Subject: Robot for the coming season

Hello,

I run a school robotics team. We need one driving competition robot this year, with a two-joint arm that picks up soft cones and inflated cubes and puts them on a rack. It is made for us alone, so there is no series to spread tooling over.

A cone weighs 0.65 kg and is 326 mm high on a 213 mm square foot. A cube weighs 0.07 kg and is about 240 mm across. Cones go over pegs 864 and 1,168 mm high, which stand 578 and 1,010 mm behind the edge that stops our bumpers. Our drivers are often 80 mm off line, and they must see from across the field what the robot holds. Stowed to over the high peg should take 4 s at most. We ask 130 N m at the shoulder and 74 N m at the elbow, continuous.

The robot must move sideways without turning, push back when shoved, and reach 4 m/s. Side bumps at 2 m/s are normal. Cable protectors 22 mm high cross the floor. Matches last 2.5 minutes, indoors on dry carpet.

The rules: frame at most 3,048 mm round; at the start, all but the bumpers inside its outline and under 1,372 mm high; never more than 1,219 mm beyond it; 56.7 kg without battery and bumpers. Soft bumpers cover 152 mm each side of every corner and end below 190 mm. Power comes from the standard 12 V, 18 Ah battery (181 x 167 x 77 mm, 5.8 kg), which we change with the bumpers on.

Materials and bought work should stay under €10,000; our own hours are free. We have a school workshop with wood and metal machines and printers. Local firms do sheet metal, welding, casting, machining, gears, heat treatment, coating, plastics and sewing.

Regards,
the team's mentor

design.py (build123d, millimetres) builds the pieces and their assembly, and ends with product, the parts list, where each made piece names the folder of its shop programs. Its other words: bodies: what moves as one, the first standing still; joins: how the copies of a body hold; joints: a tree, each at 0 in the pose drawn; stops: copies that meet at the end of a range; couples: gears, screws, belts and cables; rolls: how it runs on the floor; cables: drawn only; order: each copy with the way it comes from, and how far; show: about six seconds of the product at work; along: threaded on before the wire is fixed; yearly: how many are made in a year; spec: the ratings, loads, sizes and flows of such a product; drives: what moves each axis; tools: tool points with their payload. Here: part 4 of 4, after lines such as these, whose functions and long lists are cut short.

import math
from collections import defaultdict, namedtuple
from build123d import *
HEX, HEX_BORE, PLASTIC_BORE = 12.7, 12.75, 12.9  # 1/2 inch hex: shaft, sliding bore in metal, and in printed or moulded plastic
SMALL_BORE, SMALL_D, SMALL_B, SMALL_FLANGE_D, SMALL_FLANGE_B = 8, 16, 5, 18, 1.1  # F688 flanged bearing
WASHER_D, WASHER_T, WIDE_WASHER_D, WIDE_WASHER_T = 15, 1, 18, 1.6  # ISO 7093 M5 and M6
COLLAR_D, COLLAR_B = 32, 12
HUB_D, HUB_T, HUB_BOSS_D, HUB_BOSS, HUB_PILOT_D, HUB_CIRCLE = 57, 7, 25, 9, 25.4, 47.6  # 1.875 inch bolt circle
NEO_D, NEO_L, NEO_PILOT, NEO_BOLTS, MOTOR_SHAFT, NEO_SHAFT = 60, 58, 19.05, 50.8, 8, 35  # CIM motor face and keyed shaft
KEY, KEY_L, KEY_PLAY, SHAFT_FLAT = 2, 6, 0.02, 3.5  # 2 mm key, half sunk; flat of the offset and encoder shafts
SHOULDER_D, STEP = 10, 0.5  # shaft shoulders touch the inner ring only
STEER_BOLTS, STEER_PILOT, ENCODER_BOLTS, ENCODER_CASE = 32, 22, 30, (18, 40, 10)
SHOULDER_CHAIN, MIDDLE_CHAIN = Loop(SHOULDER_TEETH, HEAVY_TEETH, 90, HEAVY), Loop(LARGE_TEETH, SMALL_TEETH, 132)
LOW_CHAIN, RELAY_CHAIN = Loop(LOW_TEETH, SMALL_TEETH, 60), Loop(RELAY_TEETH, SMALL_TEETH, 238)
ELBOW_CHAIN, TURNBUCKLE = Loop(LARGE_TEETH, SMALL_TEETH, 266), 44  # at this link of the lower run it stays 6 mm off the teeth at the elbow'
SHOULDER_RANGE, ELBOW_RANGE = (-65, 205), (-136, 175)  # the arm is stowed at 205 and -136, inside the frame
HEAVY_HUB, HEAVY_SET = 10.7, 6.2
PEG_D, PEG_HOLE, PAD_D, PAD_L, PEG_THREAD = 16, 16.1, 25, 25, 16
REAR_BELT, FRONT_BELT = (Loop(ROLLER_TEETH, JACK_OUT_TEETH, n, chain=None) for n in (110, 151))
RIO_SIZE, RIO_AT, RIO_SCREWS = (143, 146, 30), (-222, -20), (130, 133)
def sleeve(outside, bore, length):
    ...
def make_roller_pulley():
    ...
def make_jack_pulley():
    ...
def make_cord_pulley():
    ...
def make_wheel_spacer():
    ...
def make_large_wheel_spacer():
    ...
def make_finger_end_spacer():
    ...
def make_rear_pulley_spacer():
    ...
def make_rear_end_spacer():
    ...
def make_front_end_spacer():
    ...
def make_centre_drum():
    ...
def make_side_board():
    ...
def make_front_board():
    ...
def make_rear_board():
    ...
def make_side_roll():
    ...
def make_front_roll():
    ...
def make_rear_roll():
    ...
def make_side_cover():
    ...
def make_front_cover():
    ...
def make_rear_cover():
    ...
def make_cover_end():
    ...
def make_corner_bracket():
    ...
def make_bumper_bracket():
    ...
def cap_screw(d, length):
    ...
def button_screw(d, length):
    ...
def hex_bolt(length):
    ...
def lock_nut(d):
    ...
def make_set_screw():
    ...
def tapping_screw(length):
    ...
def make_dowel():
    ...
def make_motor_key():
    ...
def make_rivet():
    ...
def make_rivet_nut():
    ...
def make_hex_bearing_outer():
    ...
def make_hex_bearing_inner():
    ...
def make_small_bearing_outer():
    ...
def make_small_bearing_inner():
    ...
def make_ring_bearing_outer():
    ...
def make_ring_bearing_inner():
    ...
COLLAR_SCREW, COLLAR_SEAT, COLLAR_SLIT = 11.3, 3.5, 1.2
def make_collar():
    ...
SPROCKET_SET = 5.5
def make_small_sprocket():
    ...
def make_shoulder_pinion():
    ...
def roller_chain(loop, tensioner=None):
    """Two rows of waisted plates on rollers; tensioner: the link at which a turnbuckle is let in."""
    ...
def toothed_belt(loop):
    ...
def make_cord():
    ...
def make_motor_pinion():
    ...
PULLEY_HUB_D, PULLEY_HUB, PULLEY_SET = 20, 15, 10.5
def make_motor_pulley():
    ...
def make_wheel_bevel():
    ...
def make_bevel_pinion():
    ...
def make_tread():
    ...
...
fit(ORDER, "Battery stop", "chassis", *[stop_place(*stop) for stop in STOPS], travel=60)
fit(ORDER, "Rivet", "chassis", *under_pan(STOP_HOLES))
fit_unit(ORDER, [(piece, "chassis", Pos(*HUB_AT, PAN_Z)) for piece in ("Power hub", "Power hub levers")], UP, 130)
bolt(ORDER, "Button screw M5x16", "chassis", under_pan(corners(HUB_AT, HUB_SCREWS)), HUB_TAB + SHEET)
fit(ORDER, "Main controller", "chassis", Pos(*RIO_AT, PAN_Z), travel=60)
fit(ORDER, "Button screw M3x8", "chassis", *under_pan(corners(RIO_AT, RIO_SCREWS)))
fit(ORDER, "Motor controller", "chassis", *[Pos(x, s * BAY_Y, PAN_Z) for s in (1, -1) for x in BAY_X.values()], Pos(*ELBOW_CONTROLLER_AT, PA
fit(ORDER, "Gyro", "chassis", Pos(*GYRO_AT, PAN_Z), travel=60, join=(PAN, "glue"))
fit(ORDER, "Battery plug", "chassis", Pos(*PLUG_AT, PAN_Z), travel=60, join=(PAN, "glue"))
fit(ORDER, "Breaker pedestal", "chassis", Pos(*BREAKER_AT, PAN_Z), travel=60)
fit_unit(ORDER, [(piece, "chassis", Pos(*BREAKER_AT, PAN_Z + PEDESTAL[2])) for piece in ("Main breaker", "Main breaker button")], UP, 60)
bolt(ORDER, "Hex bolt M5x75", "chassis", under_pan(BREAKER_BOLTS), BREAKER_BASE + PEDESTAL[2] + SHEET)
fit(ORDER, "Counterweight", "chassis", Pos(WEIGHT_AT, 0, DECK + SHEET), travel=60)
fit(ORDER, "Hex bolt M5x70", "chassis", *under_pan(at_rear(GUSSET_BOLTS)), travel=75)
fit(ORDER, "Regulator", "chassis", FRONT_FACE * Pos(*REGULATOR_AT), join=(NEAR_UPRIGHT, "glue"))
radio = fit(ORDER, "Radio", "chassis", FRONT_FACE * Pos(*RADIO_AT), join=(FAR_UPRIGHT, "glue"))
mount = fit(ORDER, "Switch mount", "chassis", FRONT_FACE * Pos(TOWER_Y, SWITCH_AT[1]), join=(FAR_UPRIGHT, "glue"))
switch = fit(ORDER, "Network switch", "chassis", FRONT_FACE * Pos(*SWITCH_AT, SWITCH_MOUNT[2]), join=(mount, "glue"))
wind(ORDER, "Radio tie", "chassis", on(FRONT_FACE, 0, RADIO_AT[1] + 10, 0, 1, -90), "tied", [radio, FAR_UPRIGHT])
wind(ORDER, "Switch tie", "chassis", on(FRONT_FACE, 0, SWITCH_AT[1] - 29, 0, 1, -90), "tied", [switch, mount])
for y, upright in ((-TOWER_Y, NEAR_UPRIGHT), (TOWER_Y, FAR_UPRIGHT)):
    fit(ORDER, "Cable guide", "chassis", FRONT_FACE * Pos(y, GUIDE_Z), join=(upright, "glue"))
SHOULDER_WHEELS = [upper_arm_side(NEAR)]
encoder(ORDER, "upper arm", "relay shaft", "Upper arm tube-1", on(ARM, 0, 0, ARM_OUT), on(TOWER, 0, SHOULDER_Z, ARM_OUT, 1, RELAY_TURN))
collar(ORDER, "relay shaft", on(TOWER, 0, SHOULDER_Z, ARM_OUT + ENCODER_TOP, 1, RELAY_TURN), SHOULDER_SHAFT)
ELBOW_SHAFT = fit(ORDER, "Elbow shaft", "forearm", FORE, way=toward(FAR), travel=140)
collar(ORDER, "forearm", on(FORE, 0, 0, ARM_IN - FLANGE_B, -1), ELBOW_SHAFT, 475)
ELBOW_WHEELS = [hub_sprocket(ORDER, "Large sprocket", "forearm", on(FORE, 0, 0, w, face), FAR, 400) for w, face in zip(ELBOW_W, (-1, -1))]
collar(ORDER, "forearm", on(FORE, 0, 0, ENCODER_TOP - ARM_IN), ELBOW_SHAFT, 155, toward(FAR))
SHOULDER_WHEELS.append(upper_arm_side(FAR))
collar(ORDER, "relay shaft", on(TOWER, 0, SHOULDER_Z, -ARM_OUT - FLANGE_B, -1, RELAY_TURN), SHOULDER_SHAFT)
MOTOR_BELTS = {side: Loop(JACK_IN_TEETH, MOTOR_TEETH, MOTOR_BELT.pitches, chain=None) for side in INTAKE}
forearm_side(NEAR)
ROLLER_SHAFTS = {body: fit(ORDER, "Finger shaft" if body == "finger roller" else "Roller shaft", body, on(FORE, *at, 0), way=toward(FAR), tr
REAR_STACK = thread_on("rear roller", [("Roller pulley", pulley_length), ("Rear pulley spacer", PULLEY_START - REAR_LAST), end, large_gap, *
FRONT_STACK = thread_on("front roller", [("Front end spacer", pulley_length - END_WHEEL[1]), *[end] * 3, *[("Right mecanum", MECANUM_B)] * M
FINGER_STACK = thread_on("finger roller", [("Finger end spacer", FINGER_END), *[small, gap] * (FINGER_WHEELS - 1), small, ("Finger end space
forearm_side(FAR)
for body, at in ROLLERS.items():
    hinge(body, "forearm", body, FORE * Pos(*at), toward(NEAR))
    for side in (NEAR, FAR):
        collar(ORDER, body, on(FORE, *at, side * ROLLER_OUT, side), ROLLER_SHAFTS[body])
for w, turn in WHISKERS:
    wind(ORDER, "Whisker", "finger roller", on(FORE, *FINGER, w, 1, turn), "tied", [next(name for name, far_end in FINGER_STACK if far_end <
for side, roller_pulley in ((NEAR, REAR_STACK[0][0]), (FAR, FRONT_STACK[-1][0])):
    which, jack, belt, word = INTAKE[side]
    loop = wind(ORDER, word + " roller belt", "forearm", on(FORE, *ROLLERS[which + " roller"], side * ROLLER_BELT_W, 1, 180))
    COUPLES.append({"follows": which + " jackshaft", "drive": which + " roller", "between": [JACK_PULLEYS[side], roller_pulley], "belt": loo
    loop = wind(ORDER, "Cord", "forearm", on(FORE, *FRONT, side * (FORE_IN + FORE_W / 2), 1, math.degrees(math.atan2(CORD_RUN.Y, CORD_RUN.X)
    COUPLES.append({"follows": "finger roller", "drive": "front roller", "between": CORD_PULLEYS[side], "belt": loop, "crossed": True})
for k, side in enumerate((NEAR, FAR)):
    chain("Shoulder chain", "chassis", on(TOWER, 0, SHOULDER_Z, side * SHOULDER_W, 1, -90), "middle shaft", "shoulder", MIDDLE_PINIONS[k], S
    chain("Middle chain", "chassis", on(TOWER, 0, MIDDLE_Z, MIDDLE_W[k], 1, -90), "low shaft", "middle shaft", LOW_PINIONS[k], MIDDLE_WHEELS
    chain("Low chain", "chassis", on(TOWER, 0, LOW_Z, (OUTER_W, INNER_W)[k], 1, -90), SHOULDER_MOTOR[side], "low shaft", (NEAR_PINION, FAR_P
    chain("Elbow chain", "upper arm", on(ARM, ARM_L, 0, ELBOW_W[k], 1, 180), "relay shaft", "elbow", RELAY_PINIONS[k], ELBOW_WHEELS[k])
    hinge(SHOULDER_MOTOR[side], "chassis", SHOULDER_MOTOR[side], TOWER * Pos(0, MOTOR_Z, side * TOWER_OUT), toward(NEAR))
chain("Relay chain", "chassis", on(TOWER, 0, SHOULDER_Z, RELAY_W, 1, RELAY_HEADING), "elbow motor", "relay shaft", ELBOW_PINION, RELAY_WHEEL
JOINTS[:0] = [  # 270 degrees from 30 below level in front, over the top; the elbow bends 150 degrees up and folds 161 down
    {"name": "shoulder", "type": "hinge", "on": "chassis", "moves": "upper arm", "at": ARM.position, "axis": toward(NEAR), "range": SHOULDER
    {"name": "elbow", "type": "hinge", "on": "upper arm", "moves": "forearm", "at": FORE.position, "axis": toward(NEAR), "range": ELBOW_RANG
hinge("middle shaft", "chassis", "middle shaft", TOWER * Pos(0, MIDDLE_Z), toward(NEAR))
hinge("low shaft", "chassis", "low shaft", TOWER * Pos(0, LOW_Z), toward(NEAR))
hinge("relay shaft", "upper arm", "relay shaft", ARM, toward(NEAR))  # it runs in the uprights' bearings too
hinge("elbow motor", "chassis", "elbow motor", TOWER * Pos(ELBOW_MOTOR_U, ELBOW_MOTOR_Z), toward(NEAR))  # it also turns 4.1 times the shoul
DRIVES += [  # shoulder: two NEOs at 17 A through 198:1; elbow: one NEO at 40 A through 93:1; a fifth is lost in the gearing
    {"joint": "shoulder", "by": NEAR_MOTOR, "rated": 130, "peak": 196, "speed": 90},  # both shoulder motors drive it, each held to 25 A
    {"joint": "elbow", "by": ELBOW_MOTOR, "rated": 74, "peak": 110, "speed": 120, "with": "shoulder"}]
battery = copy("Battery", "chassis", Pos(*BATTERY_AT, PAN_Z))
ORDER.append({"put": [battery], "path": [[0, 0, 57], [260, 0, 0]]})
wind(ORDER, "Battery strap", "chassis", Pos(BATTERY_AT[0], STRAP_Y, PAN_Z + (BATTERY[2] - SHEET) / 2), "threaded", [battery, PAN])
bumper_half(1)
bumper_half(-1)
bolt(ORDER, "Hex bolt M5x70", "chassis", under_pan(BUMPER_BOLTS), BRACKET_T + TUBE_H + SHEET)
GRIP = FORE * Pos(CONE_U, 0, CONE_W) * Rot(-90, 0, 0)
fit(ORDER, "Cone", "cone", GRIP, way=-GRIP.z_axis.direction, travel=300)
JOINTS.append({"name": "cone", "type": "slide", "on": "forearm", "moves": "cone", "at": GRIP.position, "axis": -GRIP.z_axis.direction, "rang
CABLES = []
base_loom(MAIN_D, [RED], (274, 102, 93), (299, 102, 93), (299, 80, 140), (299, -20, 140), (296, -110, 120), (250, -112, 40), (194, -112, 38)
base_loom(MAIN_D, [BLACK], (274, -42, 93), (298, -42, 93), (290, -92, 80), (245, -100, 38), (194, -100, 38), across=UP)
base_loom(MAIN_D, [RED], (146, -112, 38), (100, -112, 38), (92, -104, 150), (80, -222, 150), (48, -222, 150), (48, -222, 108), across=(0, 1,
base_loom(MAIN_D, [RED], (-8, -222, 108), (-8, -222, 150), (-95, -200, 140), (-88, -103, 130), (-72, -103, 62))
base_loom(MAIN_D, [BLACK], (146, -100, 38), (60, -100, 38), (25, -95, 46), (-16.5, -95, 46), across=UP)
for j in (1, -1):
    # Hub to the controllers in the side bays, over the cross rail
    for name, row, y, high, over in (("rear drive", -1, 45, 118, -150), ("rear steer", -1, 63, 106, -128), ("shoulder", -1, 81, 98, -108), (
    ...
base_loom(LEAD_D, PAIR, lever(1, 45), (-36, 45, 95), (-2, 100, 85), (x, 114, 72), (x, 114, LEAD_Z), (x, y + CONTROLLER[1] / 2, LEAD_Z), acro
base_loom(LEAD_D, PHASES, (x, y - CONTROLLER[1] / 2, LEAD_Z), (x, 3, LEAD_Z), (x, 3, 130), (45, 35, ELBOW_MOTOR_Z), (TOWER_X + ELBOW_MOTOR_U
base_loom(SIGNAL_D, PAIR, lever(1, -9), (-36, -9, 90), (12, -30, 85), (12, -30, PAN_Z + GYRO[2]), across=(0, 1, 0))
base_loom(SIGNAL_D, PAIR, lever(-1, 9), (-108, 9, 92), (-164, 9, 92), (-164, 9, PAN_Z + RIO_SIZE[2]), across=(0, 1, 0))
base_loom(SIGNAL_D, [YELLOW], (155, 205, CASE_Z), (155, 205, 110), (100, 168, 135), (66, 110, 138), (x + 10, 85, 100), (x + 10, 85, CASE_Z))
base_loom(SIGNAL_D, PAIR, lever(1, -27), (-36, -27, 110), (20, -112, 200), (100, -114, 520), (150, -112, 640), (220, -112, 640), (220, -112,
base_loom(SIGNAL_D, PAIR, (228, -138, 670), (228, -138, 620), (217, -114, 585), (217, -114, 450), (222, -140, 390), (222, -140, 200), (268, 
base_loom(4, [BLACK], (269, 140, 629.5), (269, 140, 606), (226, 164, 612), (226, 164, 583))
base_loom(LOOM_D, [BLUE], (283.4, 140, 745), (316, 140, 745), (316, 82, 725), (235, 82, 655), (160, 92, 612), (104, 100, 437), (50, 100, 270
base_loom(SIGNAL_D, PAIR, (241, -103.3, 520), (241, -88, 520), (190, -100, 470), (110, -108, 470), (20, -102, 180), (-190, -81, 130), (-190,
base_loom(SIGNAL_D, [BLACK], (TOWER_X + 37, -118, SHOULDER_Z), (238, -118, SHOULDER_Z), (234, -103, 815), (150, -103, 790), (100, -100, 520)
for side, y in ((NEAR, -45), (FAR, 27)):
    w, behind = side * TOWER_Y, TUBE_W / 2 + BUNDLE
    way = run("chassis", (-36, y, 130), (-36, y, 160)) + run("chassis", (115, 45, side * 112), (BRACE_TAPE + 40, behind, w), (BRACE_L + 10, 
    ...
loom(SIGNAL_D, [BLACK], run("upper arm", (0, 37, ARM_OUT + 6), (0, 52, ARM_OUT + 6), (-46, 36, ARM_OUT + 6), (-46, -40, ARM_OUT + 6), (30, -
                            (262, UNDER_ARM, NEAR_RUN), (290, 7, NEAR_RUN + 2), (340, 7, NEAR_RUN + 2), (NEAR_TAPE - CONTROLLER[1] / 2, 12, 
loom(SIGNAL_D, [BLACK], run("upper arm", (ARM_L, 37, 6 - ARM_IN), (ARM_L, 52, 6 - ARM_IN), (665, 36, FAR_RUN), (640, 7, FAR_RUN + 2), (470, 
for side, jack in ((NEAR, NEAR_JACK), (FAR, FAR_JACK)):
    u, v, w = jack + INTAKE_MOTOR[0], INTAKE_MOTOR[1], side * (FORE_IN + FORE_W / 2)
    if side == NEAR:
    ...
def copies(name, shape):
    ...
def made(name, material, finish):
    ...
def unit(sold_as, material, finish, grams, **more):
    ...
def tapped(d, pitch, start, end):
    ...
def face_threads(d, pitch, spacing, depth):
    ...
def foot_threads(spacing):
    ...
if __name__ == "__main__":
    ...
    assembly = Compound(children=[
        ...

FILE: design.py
        *copies("Roller pulley", make_roller_pulley()),  # Roller pulley
        *copies("Jack pulley", make_jack_pulley()),  # Jack pulley
        *copies("Cord pulley", make_cord_pulley()),  # Cord pulley
        *copies("Wheel spacer", make_wheel_spacer()),  # Wheel spacer
        *copies("Large wheel spacer", make_large_wheel_spacer()),  # Large wheel spacer
        *copies("Finger end spacer", make_finger_end_spacer()),  # Finger end spacer
        *copies("Rear pulley spacer", make_rear_pulley_spacer()),  # Rear pulley spacer
        *copies("Rear end spacer", make_rear_end_spacer()),  # Rear end spacer
        *copies("Front end spacer", make_front_end_spacer()),  # Front end spacer
        *copies("Centre drum", make_centre_drum()),  # Centre drum
        *copies("Side board", make_side_board()),  # Side board
        *copies("Front board", make_front_board()),  # Front board
        *copies("Rear board", make_rear_board()),  # Rear board
        *copies("Side roll", make_side_roll()),  # Side roll
        *copies("Front roll", make_front_roll()),  # Front roll
        *copies("Rear roll", make_rear_roll()),  # Rear roll
        *copies("Side cover", make_side_cover()),  # Side cover
        *copies("Front cover", make_front_cover()),  # Front cover
        *copies("Rear cover", make_rear_cover()),  # Rear cover
        *copies("Cover end", make_cover_end()),  # Cover end
        *copies("Corner bracket", make_corner_bracket()),  # Corner bracket
        *copies("Bumper bracket", make_bumper_bracket()),  # Bumper bracket
        *copies("Cap screw M3x12", cap_screw(3, 12)),  # Cap screw M3x12
        *copies("Cap screw M3x16", cap_screw(3, 16)),  # Cap screw M3x16
        *copies("Cap screw M4x12", cap_screw(4, 12)),  # Cap screw M4x12
        *copies("Cap screw M4x25", cap_screw(4, 25)),  # Cap screw M4x25
        *copies("Cap screw M5x16", cap_screw(5, 16)),  # Cap screw M5x16
        *copies("Cap screw M5x35", cap_screw(5, 35)),  # Cap screw M5x35
        *copies("Cap screw M5x40", cap_screw(5, 40)),  # Cap screw M5x40
        *copies("Cap screw M5x60", cap_screw(5, 60)),  # Cap screw M5x60
        *copies("Cap screw M6x120", cap_screw(6, 120)),  # Cap screw M6x120
        *copies("Button screw M3x8", button_screw(3, 8)),  # Button screw M3x8
        *copies("Button screw M4x25", button_screw(4, 25)),  # Button screw M4x25
        *copies("Button screw M5x10", button_screw(5, 10)),  # Button screw M5x10
        *copies("Button screw M5x12", button_screw(5, 12)),  # Button screw M5x12
        *copies("Button screw M5x16", button_screw(5, 16)),  # Button screw M5x16
        *copies("Button screw M5x35", button_screw(5, 35)),  # Button screw M5x35
        *copies("Button screw M5x40", button_screw(5, 40)),  # Button screw M5x40
        *copies("Button screw M5x45", button_screw(5, 45)),  # Button screw M5x45
        *copies("Button screw M5x50", button_screw(5, 50)),  # Button screw M5x50
        *copies("Hex bolt M5x70", hex_bolt(70)),  # Hex bolt M5x70
        *copies("Hex bolt M5x75", hex_bolt(75)),  # Hex bolt M5x75
        *copies("Button screw M6x16", button_screw(6, 16)),  # Button screw M6x16
        *copies("Button screw M6x45", button_screw(6, 45)),  # Button screw M6x45
        *copies("Lock nut M5", lock_nut(5)),  # Lock nut M5
        *copies("Lock nut M6", lock_nut(6)),  # Lock nut M6
        *copies("Set screw", make_set_screw()),  # Set screw
        *copies("Board screw", tapping_screw(16)),  # Board screw
        *copies("Bracket screw", tapping_screw(19)),  # Bracket screw
        *copies("Large washer", sleeve(WASHER_D, 5.3, WASHER_T)),  # Large washer
        *copies("Wide washer", sleeve(WIDE_WASHER_D, 6.4, WIDE_WASHER_T)),  # Wide washer
        *copies("Axle shim", sleeve(14, SMALL_BORE, STEP)),  # Axle shim
        *copies("Dowel", make_dowel()),  # Dowel
        *copies("Motor key", make_motor_key()),  # Motor key
        *copies("Stop pad", sleeve(PAD_D, PEG_D + 0.04, PAD_L)),  # Stop pad
        *copies("Rivet", make_rivet()),  # Rivet
        *copies("Rivet nut", make_rivet_nut()),  # Rivet nut
        *copies("Hex bearing outer ring", make_hex_bearing_outer()),  # Hex bearing outer ring
        *copies("Hex bearing inner ring", make_hex_bearing_inner()),  # Hex bearing inner ring
        *copies("Small bearing outer ring", make_small_bearing_outer()),  # Small bearing outer ring
        *copies("Small bearing inner ring", make_small_bearing_inner()),  # Small bearing inner ring
        *copies("Ring bearing outer ring", make_ring_bearing_outer()),  # Ring bearing outer ring
        *copies("Ring bearing inner ring", make_ring_bearing_inner()),  # Ring bearing inner ring
        *copies("Shaft collar", make_collar()),  # Shaft collar
        *copies("Small sprocket", make_small_sprocket()),  # Small sprocket
        *copies("Shoulder pinion", make_shoulder_pinion()),  # Shoulder pinion
        *copies("Shoulder chain", roller_chain(SHOULDER_CHAIN)),  # Shoulder chain
        *copies("Middle chain", roller_chain(MIDDLE_CHAIN)),  # Middle chain
        *copies("Low chain", roller_chain(LOW_CHAIN)),  # Low chain
        *copies("Relay chain", roller_chain(RELAY_CHAIN)),  # Relay chain
        *copies("Elbow chain", roller_chain(ELBOW_CHAIN, TURNBUCKLE)),  # Elbow chain
        *copies("Near motor belt", toothed_belt(MOTOR_BELTS[NEAR])),  # Near motor belt
        *copies("Far motor belt", toothed_belt(MOTOR_BELTS[FAR])),  # Far motor belt
        *copies("Near roller belt", toothed_belt(REAR_BELT)),  # Near roller belt
        *copies("Far roller belt", toothed_belt(FRONT_BELT)),  # Far roller belt
        *copies("Cord", make_cord()),  # Cord
        *copies("Motor pinion", make_motor_pinion()),  # Motor pinion
        *copies("Motor pulley", make_motor_pulley()),  # Motor pulley
        *copies("Wheel bevel", make_wheel_bevel()),  # Wheel bevel
        *copies("Bevel pinion", make_bevel_pinion()),  # Bevel pinion
        *copies("Tread", make_tread()),  # Tread
        *copies("Small wheel", make_small_wheel()),  # Small wheel
        *copies("Small wheel screws", make_small_wheel_screws()),  # Small wheel screws
        *copies("End wheel", make_end_wheel()),  # End wheel
        *copies("Large wheel", make_large_wheel()),  # Large wheel
        *copies("Left mecanum hub", make_mecanum_hub()),  # Left mecanum hub
        *copies("Left mecanum rollers", mecanum_rollers(1)),  # Left mecanum rollers
        *copies("Right mecanum hub", make_mecanum_hub()),  # Right mecanum hub
        *copies("Right mecanum rollers", mecanum_rollers(-1)),  # Right mecanum rollers
        *copies("Whisker", make_whisker()),  # Whisker
        *copies("Radio tie", make_radio_tie()),  # Radio tie
        *copies("Switch tie", make_switch_tie()),  # Switch tie
        *copies("Tower tie", make_tower_tie()),  # Tower tie
        *copies("Arm tie", make_arm_tie()),  # Arm tie
        *copies("Root tie", make_root_tie()),  # Root tie
        *copies("Forearm tie", make_forearm_tie()),  # Forearm tie
        *copies("Brace tie", make_brace_tie()),  # Brace tie
        *copies("Near arm tape", make_near_tape()),  # Near arm tape
        *copies("Far arm tape", make_far_tape()),  # Far arm tape
        *copies("Brace tape", make_brace_tape()),  # Brace tape
        *copies("Battery strap", make_battery_strap()),  # Battery strap
        *copies("Drive motor", make_motor()),  # Drive motor
        *copies("Drive motor shaft", motor_shaft(NEO_SHAFT)),  # Drive motor shaft
        *copies("Intake motor", make_motor()),  # Intake motor
        *copies("Intake motor shaft", motor_shaft(NEO_SHAFT)),  # Intake motor shaft
        *copies("Steering motor", make_steering_motor()),  # Steering motor
        *copies("Steering motor shaft", motor_shaft(STEER_SHAFT, 18)),  # Steering motor shaft
        *copies("Shoulder gearmotor", make_gearmotor()),  # Shoulder gearmotor
        *copies("Shoulder gearmotor output", make_gearmotor_output()),  # Shoulder gearmotor output
        *copies("Elbow gearmotor", make_gearmotor()),  # Elbow gearmotor
        *copies("Elbow gearmotor output", make_gearmotor_output()),  # Elbow gearmotor output
        *copies("Steering encoder", make_steering_encoder()),  # Steering encoder
        *copies("Steering encoder shaft", make_steering_encoder_shaft()),  # Steering encoder shaft
        *copies("Arm encoder", make_arm_encoder()),  # Arm encoder
        *copies("Arm encoder hub", make_arm_encoder_hub()),  # Arm encoder hub
        *copies("Motor controller", make_controller()),  # Motor controller
        *copies("Battery", make_battery()),  # Battery
        *copies("Power hub", make_power_hub()),  # Power hub
        *copies("Power hub levers", make_power_hub_levers()),  # Power hub levers
        *copies("Main controller", make_main_controller()),  # Main controller
        *copies("Gyro", plain_case(GYRO, 4)),  # Gyro
        *copies("Battery plug", plain_case(PLUG, 2)),  # Battery plug
        *copies("Main breaker", make_breaker()),  # Main breaker
        *copies("Main breaker button", make_breaker_button()),  # Main breaker button
        *copies("Regulator", plain_case(REGULATOR, 4)),  # Regulator
        *copies("Radio", plain_case(RADIO, 12)),  # Radio
        *copies("Network switch", plain_case(SWITCH, 5)),  # Network switch
        *copies("Signal lamp", make_lamp_body()),  # Signal lamp
        *copies("Signal lamp lens", make_lamp_lens()),  # Signal lamp lens
        *copies("Signal lamp nut", make_lamp_nut()),  # Signal lamp nut
        *copies("Cone", make_cone()),  # Cone
    ])

CLOTH_BLUE = "#1d3f8f fabric"
MADE = {  # the four shafts that chains pull on are cut from bar that comes hardened and tempered
    "Floor pan": ("aluminium 5052-H32", "aluminium"),
    "Side rail": ("aluminium 6061-T6", "aluminium"),
    "End rail": ("aluminium 6061-T6", "aluminium"),
    "Cross rail": ("aluminium 6061-T6", "aluminium"),
    "Rail gusset": ("aluminium 5052-H32", "aluminium"),
    "Counterweight": ("mild steel S235", "grey paint"),
    "Battery stop": ("aluminium 6061-T6", "aluminium"),

    "Breaker pedestal": ("PA12", "black plastic"),
    "Module plate": ("aluminium 6061-T6", "aluminium"),
    "Steering gear": ("aluminium 7075-T6", "aluminium"),
    "Fork": ("aluminium 6061-T6", "aluminium"),
    "Axle": ("aluminium 7075-T6", "aluminium"),
    "Wheel hub": ("aluminium 6061-T6", "aluminium"),
    "Offset shaft": ("steel C45", "steel"),
    "Encoder gear": ("PA12", "grey plastic"),
    "Module motor plate": ("aluminium 6061-T6", "aluminium"),
    "Module post": ("aluminium 6061-T6", "aluminium"),
    "Upright": ("aluminium 6061-T6", "aluminium"),
    "Eccentric": ("aluminium 6061-T6", "aluminium"),
    "Cross tube": ("aluminium 6061-T6", "aluminium"),
    "Cross sleeve": ("aluminium 6061-T6", "aluminium"),
    "Shoulder peg": ("aluminium 6061-T6", "aluminium"),
    "Brace": ("aluminium 6061-T6", "aluminium"),
    "Tower gusset": ("aluminium 5052-H32", "aluminium"),
    "Foot gusset": ("aluminium 5052-H32", "aluminium"),
    "Low shaft": ("alloy steel 42CrMo4", "steel"),
    "Middle shaft": ("alloy steel 42CrMo4", "steel"),
    "Shoulder shaft": ("alloy steel 42CrMo4", "steel"),
    "Elbow shaft": ("alloy steel 42CrMo4", "steel"),
    "Hex hub": ("aluminium 6061-T6", "aluminium"),
    "Large sprocket": ("aluminium 7075-T6", "aluminium"),
    "Relay sprocket": ("aluminium 7075-T6", "aluminium"),
    "Low sprocket": ("aluminium 7075-T6", "aluminium"),
    "Shoulder sprocket": ("aluminium 7075-T6", "aluminium"),
    "Elbow motor plate": ("aluminium 6061-T6", "aluminium"),
    "Gearbox post": ("aluminium 6061-T6", "aluminium"),
    "Tower crush sleeve": ("aluminium 6061-T6", "aluminium"),
    "Arm crush sleeve": ("aluminium 6061-T6", "aluminium"),
    "Low spacer": ("aluminium 6061-T6", "aluminium"),
    "Shoulder spacer": ("aluminium 6061-T6", "aluminium"),
    "Elbow spacer": ("aluminium 6061-T6", "aluminium"),
    "Lamp bracket": ("aluminium 5052-H32", "aluminium"),
    "Switch mount": ("PA12", "grey plastic"),
    "Cable guide": ("PA12", "black plastic"),
    "Upper arm tube": ("aluminium 6061-T6", "aluminium"),
    "Sprocket packer": ("aluminium 6061-T6", "aluminium"),
    "Forearm tube": ("aluminium 6061-T6", "aluminium"),
    "Elbow peg": ("aluminium 6061-T6", "aluminium"),
    "Clear sleeve": ("aluminium 6061-T6", "aluminium"),
    "Doubler": ("aluminium 5052-H32", "aluminium"),
    "Bearing plate": ("aluminium 6061-T6", "black paint"),
    "Intake motor plate": ("aluminium 6061-T6", "black paint"),
    "Clear plate": ("PC", "clear"),
    "Roller shaft": ("aluminium 6061-T6", "aluminium"),
    "Finger shaft": ("aluminium 6061-T6", "black anodised aluminium"),
    "Near jackshaft": ("aluminium 7075-T6", "aluminium"),
    "Far jackshaft": ("aluminium 7075-T6", "aluminium"),
    "Roller pulley": ("PA12", "black plastic"),
    "Jack pulley": ("PA12", "black plastic"),
    "Cord pulley": ("PA12", "grey plastic"),
    "Wheel spacer": ("PA12", "black plastic"),
    "Large wheel spacer": ("PA12", "black plastic"),
    "Finger end spacer": ("PA12", "black plastic"),
    "Rear pulley spacer": ("PA12", "black plastic"),
    "Rear end spacer": ("PA12", "black plastic"),
    "Front end spacer": ("PA12", "black plastic"),
    "Centre drum": ("PA12", "black plastic"),
    "Side board": ("plywood", "plywood"),
    "Front board": ("plywood", "plywood"),
    "Rear board": ("plywood", "plywood"),
    "Side roll": ("foam", "blue foam"),
    "Front roll": ("foam", "blue foam"),
    "Rear roll": ("foam", "blue foam"),
    "Side cover": ("fabric", CLOTH_BLUE),
    "Front cover": ("fabric", CLOTH_BLUE),
    "Rear cover": ("fabric", CLOTH_BLUE),
    "Cover end": ("fabric", CLOTH_BLUE),
    "Corner bracket": ("aluminium 6061-T6", "aluminium"),
    "Bumper bracket": ("aluminium 6061-T6", "aluminium"),
}

product = {
    "name": "Cone and cube competition robot",
    "yearly": 1,
    "pieces": {
        **{name: made(name, *how) for name, how in MADE.items()},
        "Cap screw M3x12": {"bought": "ISO4762 M3x12"},
        "Cap screw M3x16": {"bought": "ISO4762 M3x16"},
        "Cap screw M4x12": {"bought": "ISO4762 M4x12"},
        "Cap screw M4x25": {"bought": "ISO4762 M4x25"},
        "Cap screw M5x16": {"bought": "ISO4762 M5x16"},
        "Cap screw M5x35": {"bought": "ISO4762 M5x35"},
        "Cap screw M5x40": {"bought": "ISO4762 M5x40"},
        "Cap screw M5x60": {"bought": "ISO4762 M5x60"},
        "Cap screw M6x120": {"bought": "ISO4762 M6x120"},
        "Button screw M3x8": {"bought": "ISO7380 M3x8"},
        "Button screw M4x25": {"bought": "ISO7380 M4x25"},
        "Button screw M5x10": {"bought": "ISO7380 M5x10"},
        "Button screw M5x12": {"bought": "ISO7380 M5x12"},
        "Button screw M5x16": {"bought": "ISO7380 M5x16"},
        "Button screw M5x35": {"bought": "ISO7380 M5x35"},
        "Button screw M5x40": {"bought": "ISO7380 M5x40"},
        "Button screw M5x45": {"bought": "ISO7380 M5x45"},
        "Button screw M5x50": {"bought": "ISO7380 M5x50"},
        "Hex bolt M5x70": {"bought": "ISO4017 M5x70"},
        "Hex bolt M5x75": {"bought": "ISO4017 M5x75"},
        "Button screw M6x16": {"bought": "ISO7380 M6x16"},
        "Button screw M6x45": {"bought": "ISO7380 M6x45"},
        "Lock nut M5": {"bought": "ISO7040 M5"},
        "Lock nut M6": {"bought": "ISO7040 M6"},
        "Set screw": {"bought": "ISO4026 M4x6"},
        "Board screw": {"bought": "TAPPING 4.2x16"},
        "Bracket screw": {"bought": "TAPPING 4.2x19"},
        "Dowel": {"bought": "ISO2338 3x10"},
        "Large washer": unit("large or penny washer ISO7093 M5, 15 x 1, zinc steel", "zinc steel", "zinc steel", 1.2),
        "Wide washer": unit("large or penny washer ISO7093 M6, 18 x 1.6, zinc steel", "zinc steel", "zinc steel", 2.8),
        "Axle shim": unit("shim ring 8 x 14 x 0.5, steel, DIN 988", "steel", "steel", 0.4),
        "Motor key": unit("parallel key DIN6885 B 2 x 2 x 6, steel C45", "steel", "steel", 0.2),
        "Stop pad": unit("rubber buffer sleeve 16 x 25 x 25", "rubber", "black rubber", 9),
        "Rivet": unit("steel blind rivet 4.8 x 10, dome, zinc steel, grip 4 to 6", "mild steel", "zinc steel", 2.3, set=True),  # ISO 15979: they hold the tower when the robot is bumped
        "Rivet nut": unit("blind rivet nut M4, reduced head, sheet 0.5-3, steel", "zinc steel", "zinc steel", 1.1, set=True, threads=[tapped(4, 0.7, (0, 0, -4.2), (0, 0, -8.7))]),
        "Hex bearing outer ring": unit("flanged ball bearing FR8ZZ, 1/2 inch hex bore", "bearing steel", "ground steel", 13),
        "Hex bearing inner ring": unit("flanged ball bearing FR8ZZ, 1/2 inch hex bore", "bearing steel", "ground steel", 7),
        "Small bearing outer ring": unit("flanged ball bearing F688ZZ 8 x 16 x 5", "bearing steel", "ground steel", 3),
        "Small bearing inner ring": unit("flanged ball bearing F688ZZ 8 x 16 x 5", "bearing steel", "ground steel", 1.4),
        "Ring bearing outer ring": unit("thin section ball bearing 6816-2RS 80 x 100 x 10", "bearing steel", "ground steel", 88),
        "Ring bearing inner ring": unit("thin section ball bearing 6816-2RS 80 x 100 x 10", "bearing steel", "ground steel", 62),
        "Shaft collar": unit("clamping shaft collar, 1/2 inch hex", "aluminium", "aluminium", 19, threads=[tapped(4, 0.7, (COLLAR_SCREW, -COLLAR_SLIT / 2, COLLAR_B / 2), (COLLAR_SCREW, -COLLAR_SCREW, COLLAR_B / 2))]),
        "Small sprocket": unit("hub sprocket No. 25, 16 teeth, 1/2 inch hex bore", "steel", "blackened steel", 30, threads=[tapped(4, 0.7, (0, HUB_BOSS_D / 2, SPROCKET_SET), (0, HEX / 2, SPROCKET_SET))]),
        "Shoulder pinion": unit("hub sprocket No. 35, 12 teeth, 1/2 inch hex bore", "steel", "blackened steel", 50, threads=[tapped(4, 0.7, (0, HUB_BOSS_D / 2, HEAVY_SET), (0, HEX / 2, HEAVY_SET))]),
        "Shoulder chain": unit("roller chain No. 35, 90 pitches", "steel", "blackened steel", 283),
        "Middle chain": unit("roller chain No. 25H, 132 pitches", "steel", "blackened steel", 116),
        "Low chain": unit("roller chain No. 25H, 60 pitches", "steel", "blackened steel", 53),
        "Relay chain": unit("roller chain No. 25H, 238 pitches", "steel", "blackened steel", 209),
        "Elbow chain": unit("roller chain No. 25H, 266 pitches, with turnbuckle", "steel", "blackened steel", 246),
        "Near motor belt": unit("timing belt HTD 5M, 9 wide, 48 teeth", "rubber", "black rubber", 7),
        "Far motor belt": unit("timing belt HTD 5M, 9 wide, 48 teeth", "rubber", "black rubber", 7),
        "Near roller belt": unit("timing belt HTD 5M, 9 wide, 110 teeth", "rubber", "black rubber", 17),
        "Far roller belt": unit("timing belt HTD 5M, 9 wide, 151 teeth", "rubber", "black rubber", 23),
        "Cord": unit("round drive belt 4 mm, welded endless", "TPU", "clear", 9),
        "Motor pinion": unit("motor pinion, module 1.25, 16 teeth, 8 mm keyed bore", "steel", "blackened steel", 14),
        "Motor pulley": unit("timing pulley HTD 5M, 14 teeth, 8 mm keyed bore, with hub", "aluminium", "aluminium", 16, threads=[tapped(4, 0.7, (PULLEY_HUB_D / 2, 0, PULLEY_SET), ((MOTOR_SHAFT + KEY) / 2, 0, PULLEY_SET))]),
        "Wheel bevel": unit("bevel gear, module 1.25, 45 teeth, 1/2 inch hex bore", "steel", "blackened steel", 85),
        "Bevel pinion": unit("bevel pinion, module 1.25, 15 teeth, 8 mm D bore", "steel", "blackened steel", 19),
        "Tread": unit("wheel tread 76 x 25", "rubber", "black rubber", 33),
        "Small wheel": unit("compliant wheel 2 inch, hex bore", "rubber", "black rubber", 20),
        "Small wheel screws": unit("compliant wheel 2 inch, hex bore", "steel", "zinc steel", 2),
        "End wheel": unit("compliant wheel 3 inch, hex bore", "rubber", "black rubber", 55),
        "Large wheel": unit("compliant wheel 4 inch, hex bore", "rubber", "dark grey rubber", 115),
        "Left mecanum hub": unit("mecanum intake wheel 2 inch, left hand, hex bore", "PA6", "black plastic", 20),
        "Left mecanum rollers": unit("mecanum intake wheel 2 inch, left hand, hex bore", "rubber", "#24405e rubber", 12),
        "Right mecanum hub": unit("mecanum intake wheel 2 inch, right hand, hex bore", "PA6", "black plastic", 20),
        "Right mecanum rollers": unit("mecanum intake wheel 2 inch, right hand, hex bore", "rubber", "#24405e rubber", 12),
        "Whisker": unit("cable tie 4.8 x 160, nylon", "PA6", "black plastic", 1.1, flexible=True),
        "Radio tie": unit("cable tie 4.8 x 300, nylon", "PA6", "black plastic", 1.8, flexible=True),
        "Switch tie": unit("cable tie 4.8 x 300, nylon", "PA6", "black plastic", 1.8, flexible=True),
        "Tower tie": unit("cable tie 2.5 x 200, nylon", "PA6", "light grey plastic", 0.5, flexible=True),
        "Arm tie": unit("cable tie 2.5 x 200, nylon", "PA6", "light grey plastic", 0.5, flexible=True),
        "Root tie": unit("cable tie 2.5 x 200, nylon", "PA6", "light grey plastic", 0.5, flexible=True),
        "Forearm tie": unit("cable tie 4.8 x 250, nylon", "PA6", "black plastic", 1.4, flexible=True),
        "Brace tie": unit("cable tie 4.8 x 200, nylon, red", "PA6", "red plastic", 1.3, flexible=True),
        "Near arm tape": unit("cloth tape band, 40 wide", "fabric", "black fabric", 3, flexible=True),
        "Far arm tape": unit("cloth tape band, 40 wide", "fabric", "black fabric", 3, flexible=True),
        "Brace tape": unit("cloth tape band, 40 wide", "fabric", "black fabric", 3, flexible=True),
        "Battery strap": unit("hook-and-loop battery strap, 25 wide", "fabric", "black fabric", 18, flexible=True),
        "Drive motor": unit("NEO brushless motor 12 V 406 W with Hall encoder", "steel", "black paint", 400, threads=face_threads(5, 0.8, NEO_BOLTS, 9)),
        "Drive motor shaft": unit("NEO brushless motor 12 V 406 W with Hall encoder", "steel", "steel", 25),
        "Intake motor": unit("NEO brushless motor 12 V 406 W with Hall encoder", "steel", "black paint", 400, threads=face_threads(5, 0.8, NEO_BOLTS, 9)),
        "Intake motor shaft": unit("NEO brushless motor 12 V 406 W with Hall encoder", "steel", "steel", 25),
        "Steering motor": unit("NEO 550 brushless motor 12 V 279 W with 10:1 planetary gearbox", "steel", "black paint", 230, threads=face_threads(3, 0.5, STEER_BOLTS, 8)),
        "Steering motor shaft": unit("NEO 550 brushless motor 12 V 279 W with 10:1 planetary gearbox", "steel", "steel", 18),
        "Shoulder gearmotor": unit("NEO brushless motor 12 V 406 W with 4:1 planetary gearbox", "steel", "black paint", 680, threads=face_threads(5, 0.8, NEO_BOLTS, 13)),
        "Shoulder gearmotor output": unit("NEO brushless motor 12 V 406 W with 4:1 planetary gearbox", "steel", "steel", 90),
        "Elbow gearmotor": unit("NEO brushless motor 12 V 406 W with 5:1 planetary gearbox", "steel", "black paint", 680, threads=face_threads(5, 0.8, NEO_BOLTS, 13)),
        "Elbow gearmotor output": unit("NEO brushless motor 12 V 406 W with 5:1 planetary gearbox", "steel", "steel", 90),
        "Steering encoder": unit("absolute magnetic shaft encoder 5 V, 12 bit", "ABS", "black plastic", 12),
        "Steering encoder shaft": unit("absolute magnetic shaft encoder 5 V, 12 bit", "steel", "steel", 11),
        "Arm encoder": unit("absolute through-bore encoder 5 V, 1/2 inch hex", "ABS", "black plastic", 26),
        "Arm encoder hub": unit("absolute through-bore encoder 5 V, 1/2 inch hex", "acetal", "black plastic", 3),
        "Motor controller": unit("SPARK MAX brushless motor controller 12 V 60 A, CAN", "ABS", "black plastic", 113),
        "Battery": unit("sealed lead battery 12 V 18 Ah", "ABS", "#8d979c plastic", 5800),
        "Power hub": unit("power distribution hub 12 V, 20 branches, 13 with 40 A breakers and 3 with 10 A fuses, CAN", "ABS", "black plastic", 560),
        "Power hub levers": unit("power distribution hub 12 V, 20 branches, 13 with 40 A breakers and 3 with 10 A fuses, CAN", "PA6", "orange plastic", 30),
        "Main controller": unit("roboRIO robot controller 12 V 5 W", "ABS", "grey plastic", 330, threads=foot_threads(RIO_SCREWS)),
        "Gyro": unit("gyro and inertial unit 12 V, CAN", "aluminium", "black paint", 30),
        "Battery plug": unit("two-pole battery connector pair SB50, 120 A", "PC", "red plastic", 45),
        "Main breaker": unit("main circuit breaker and isolator switch 120 A", "bakelite", "black plastic", 125),
        "Main breaker button": unit("main circuit breaker and isolator switch 120 A", "PA6", "red plastic", 2),
        "Regulator": unit("voltage regulator module 12 V 2 A", "ABS", "black plastic", 60),
        "Radio": unit("wireless radio 12 V 7 W", "ABS", "white plastic", 150),
        "Network switch": unit("network switch with power injector 12 V 3 W", "ABS", "white plastic", 160),
        "Signal lamp": unit("robot signal lamp 12 V 1 W, 22 mm panel mount", "PC", "red plastic", 45, threads=[{"male": True, "d": 22, "pitch": 1.5, "from": [0, 0, 0], "to": [0, 0, -24]}]),
        "Signal lamp lens": unit("robot signal lamp 12 V 1 W, 22 mm panel mount", "PC", "#ff8a3c plastic", 25),
        "Signal lamp nut": unit("panel nut M22 x 1.5", "PA6", "black plastic", 3, threads=[tapped(22, 1.5, (0, 0, 0), (0, 0, 7))]),
        "Cone": unit("game cone 326 high, soft", "rubber", "#f5b800 plastic", 650, prop=True),
    },
    "bodies": BODIES,
    "joins": JOINS,  # set screws and screws in tapped metal take medium thread-locker; through bolts have lock nuts
    "joints": JOINTS,
    "stops": [{"joint": "shoulder", "at": SHOULDER_RANGE[1], "between": ["Upper arm tube-2", "Stop pad-1"]},
              {"joint": "elbow", "at": ELBOW_RANGE[0], "between": ["Stop pad-2", "Upper arm tube-2"]}],
    "couples": COUPLES,
    "drives": DRIVES,
    "tools": [{"on": "Forearm tube-1", "at": GRIP.position, "payload_kg": 0.65}],
    "rolls": {"along": [1, 0, 0], "wheels": TYRES},
    # 12 V power rail: 18 Ah battery, plug, 120 A main breaker and hub, by 13 mm2 leads. The breaker's button cuts every drive.
    # Each of the 13 motors has a 60 A controller on a 40 A branch of the hub, by a 3.3 mm2 pair; three phases and a Hall lead go on to the motor:
    #   four drive motors (40 A, 60 at most), four steering motors (20 A, 30 at most) and two shoulder motors (17 A, 25 at most) from the side bays;
    #   the elbow motor (40 A, 60 at most) from the middle bay; two intake motors (20 A, 40 at most) from the upper arm.
    # 12 V, 10 A branches of the hub: main controller, gyro and regulator. Regulated 12 V, 2 A: the network switch, whose injector feeds the radio by the patch lead.
    # 5 V, 0.1 A from a data port: each steering encoder on its steering controller, the elbow's encoder on the far arm controller,
    #   the shoulder's two on the near arm controller and the main controller. The lamp hangs on the main controller's 12 V lamp output, by a pair.
    # CAN (yellow) runs from the main controller through the far bay, the elbow controller, the far arm controller, the gyro, the near arm controller
    #   and the near bay to the hub; each twisted pair is drawn as one lead
    # The blue loom links main controller and network switch. Losing the radio link, or the driver's stop, disables every controller.
    # There are no brakes or fans: the controllers short the phases at rest.
    "cables": CABLES,
    "order": ORDER,
    "show": [
        {"move": {"shoulder": 60, "elbow": -110}, "seconds": 2},
        {"move": {f"{corner} steering": 180 for corner in MODULES}, "seconds": 0.5},
        {"move": {f"{corner} steering": 0 for corner in MODULES}, "seconds": 0.5},
        {"move": {"roll": 300}, "seconds": 1},
        {"move": {"shoulder": 0, "elbow": 0}, "seconds": 2},
        {"move": {"front roller": 560, "rear roller": -280, "cone": 250}, "seconds": 1}],
    "spec": {"grams": 56300, "volts": 12, "loads": [{"joint": "shoulder", "newton_metres": 130}, {"joint": "elbow", "newton_metres": 74}]},
}
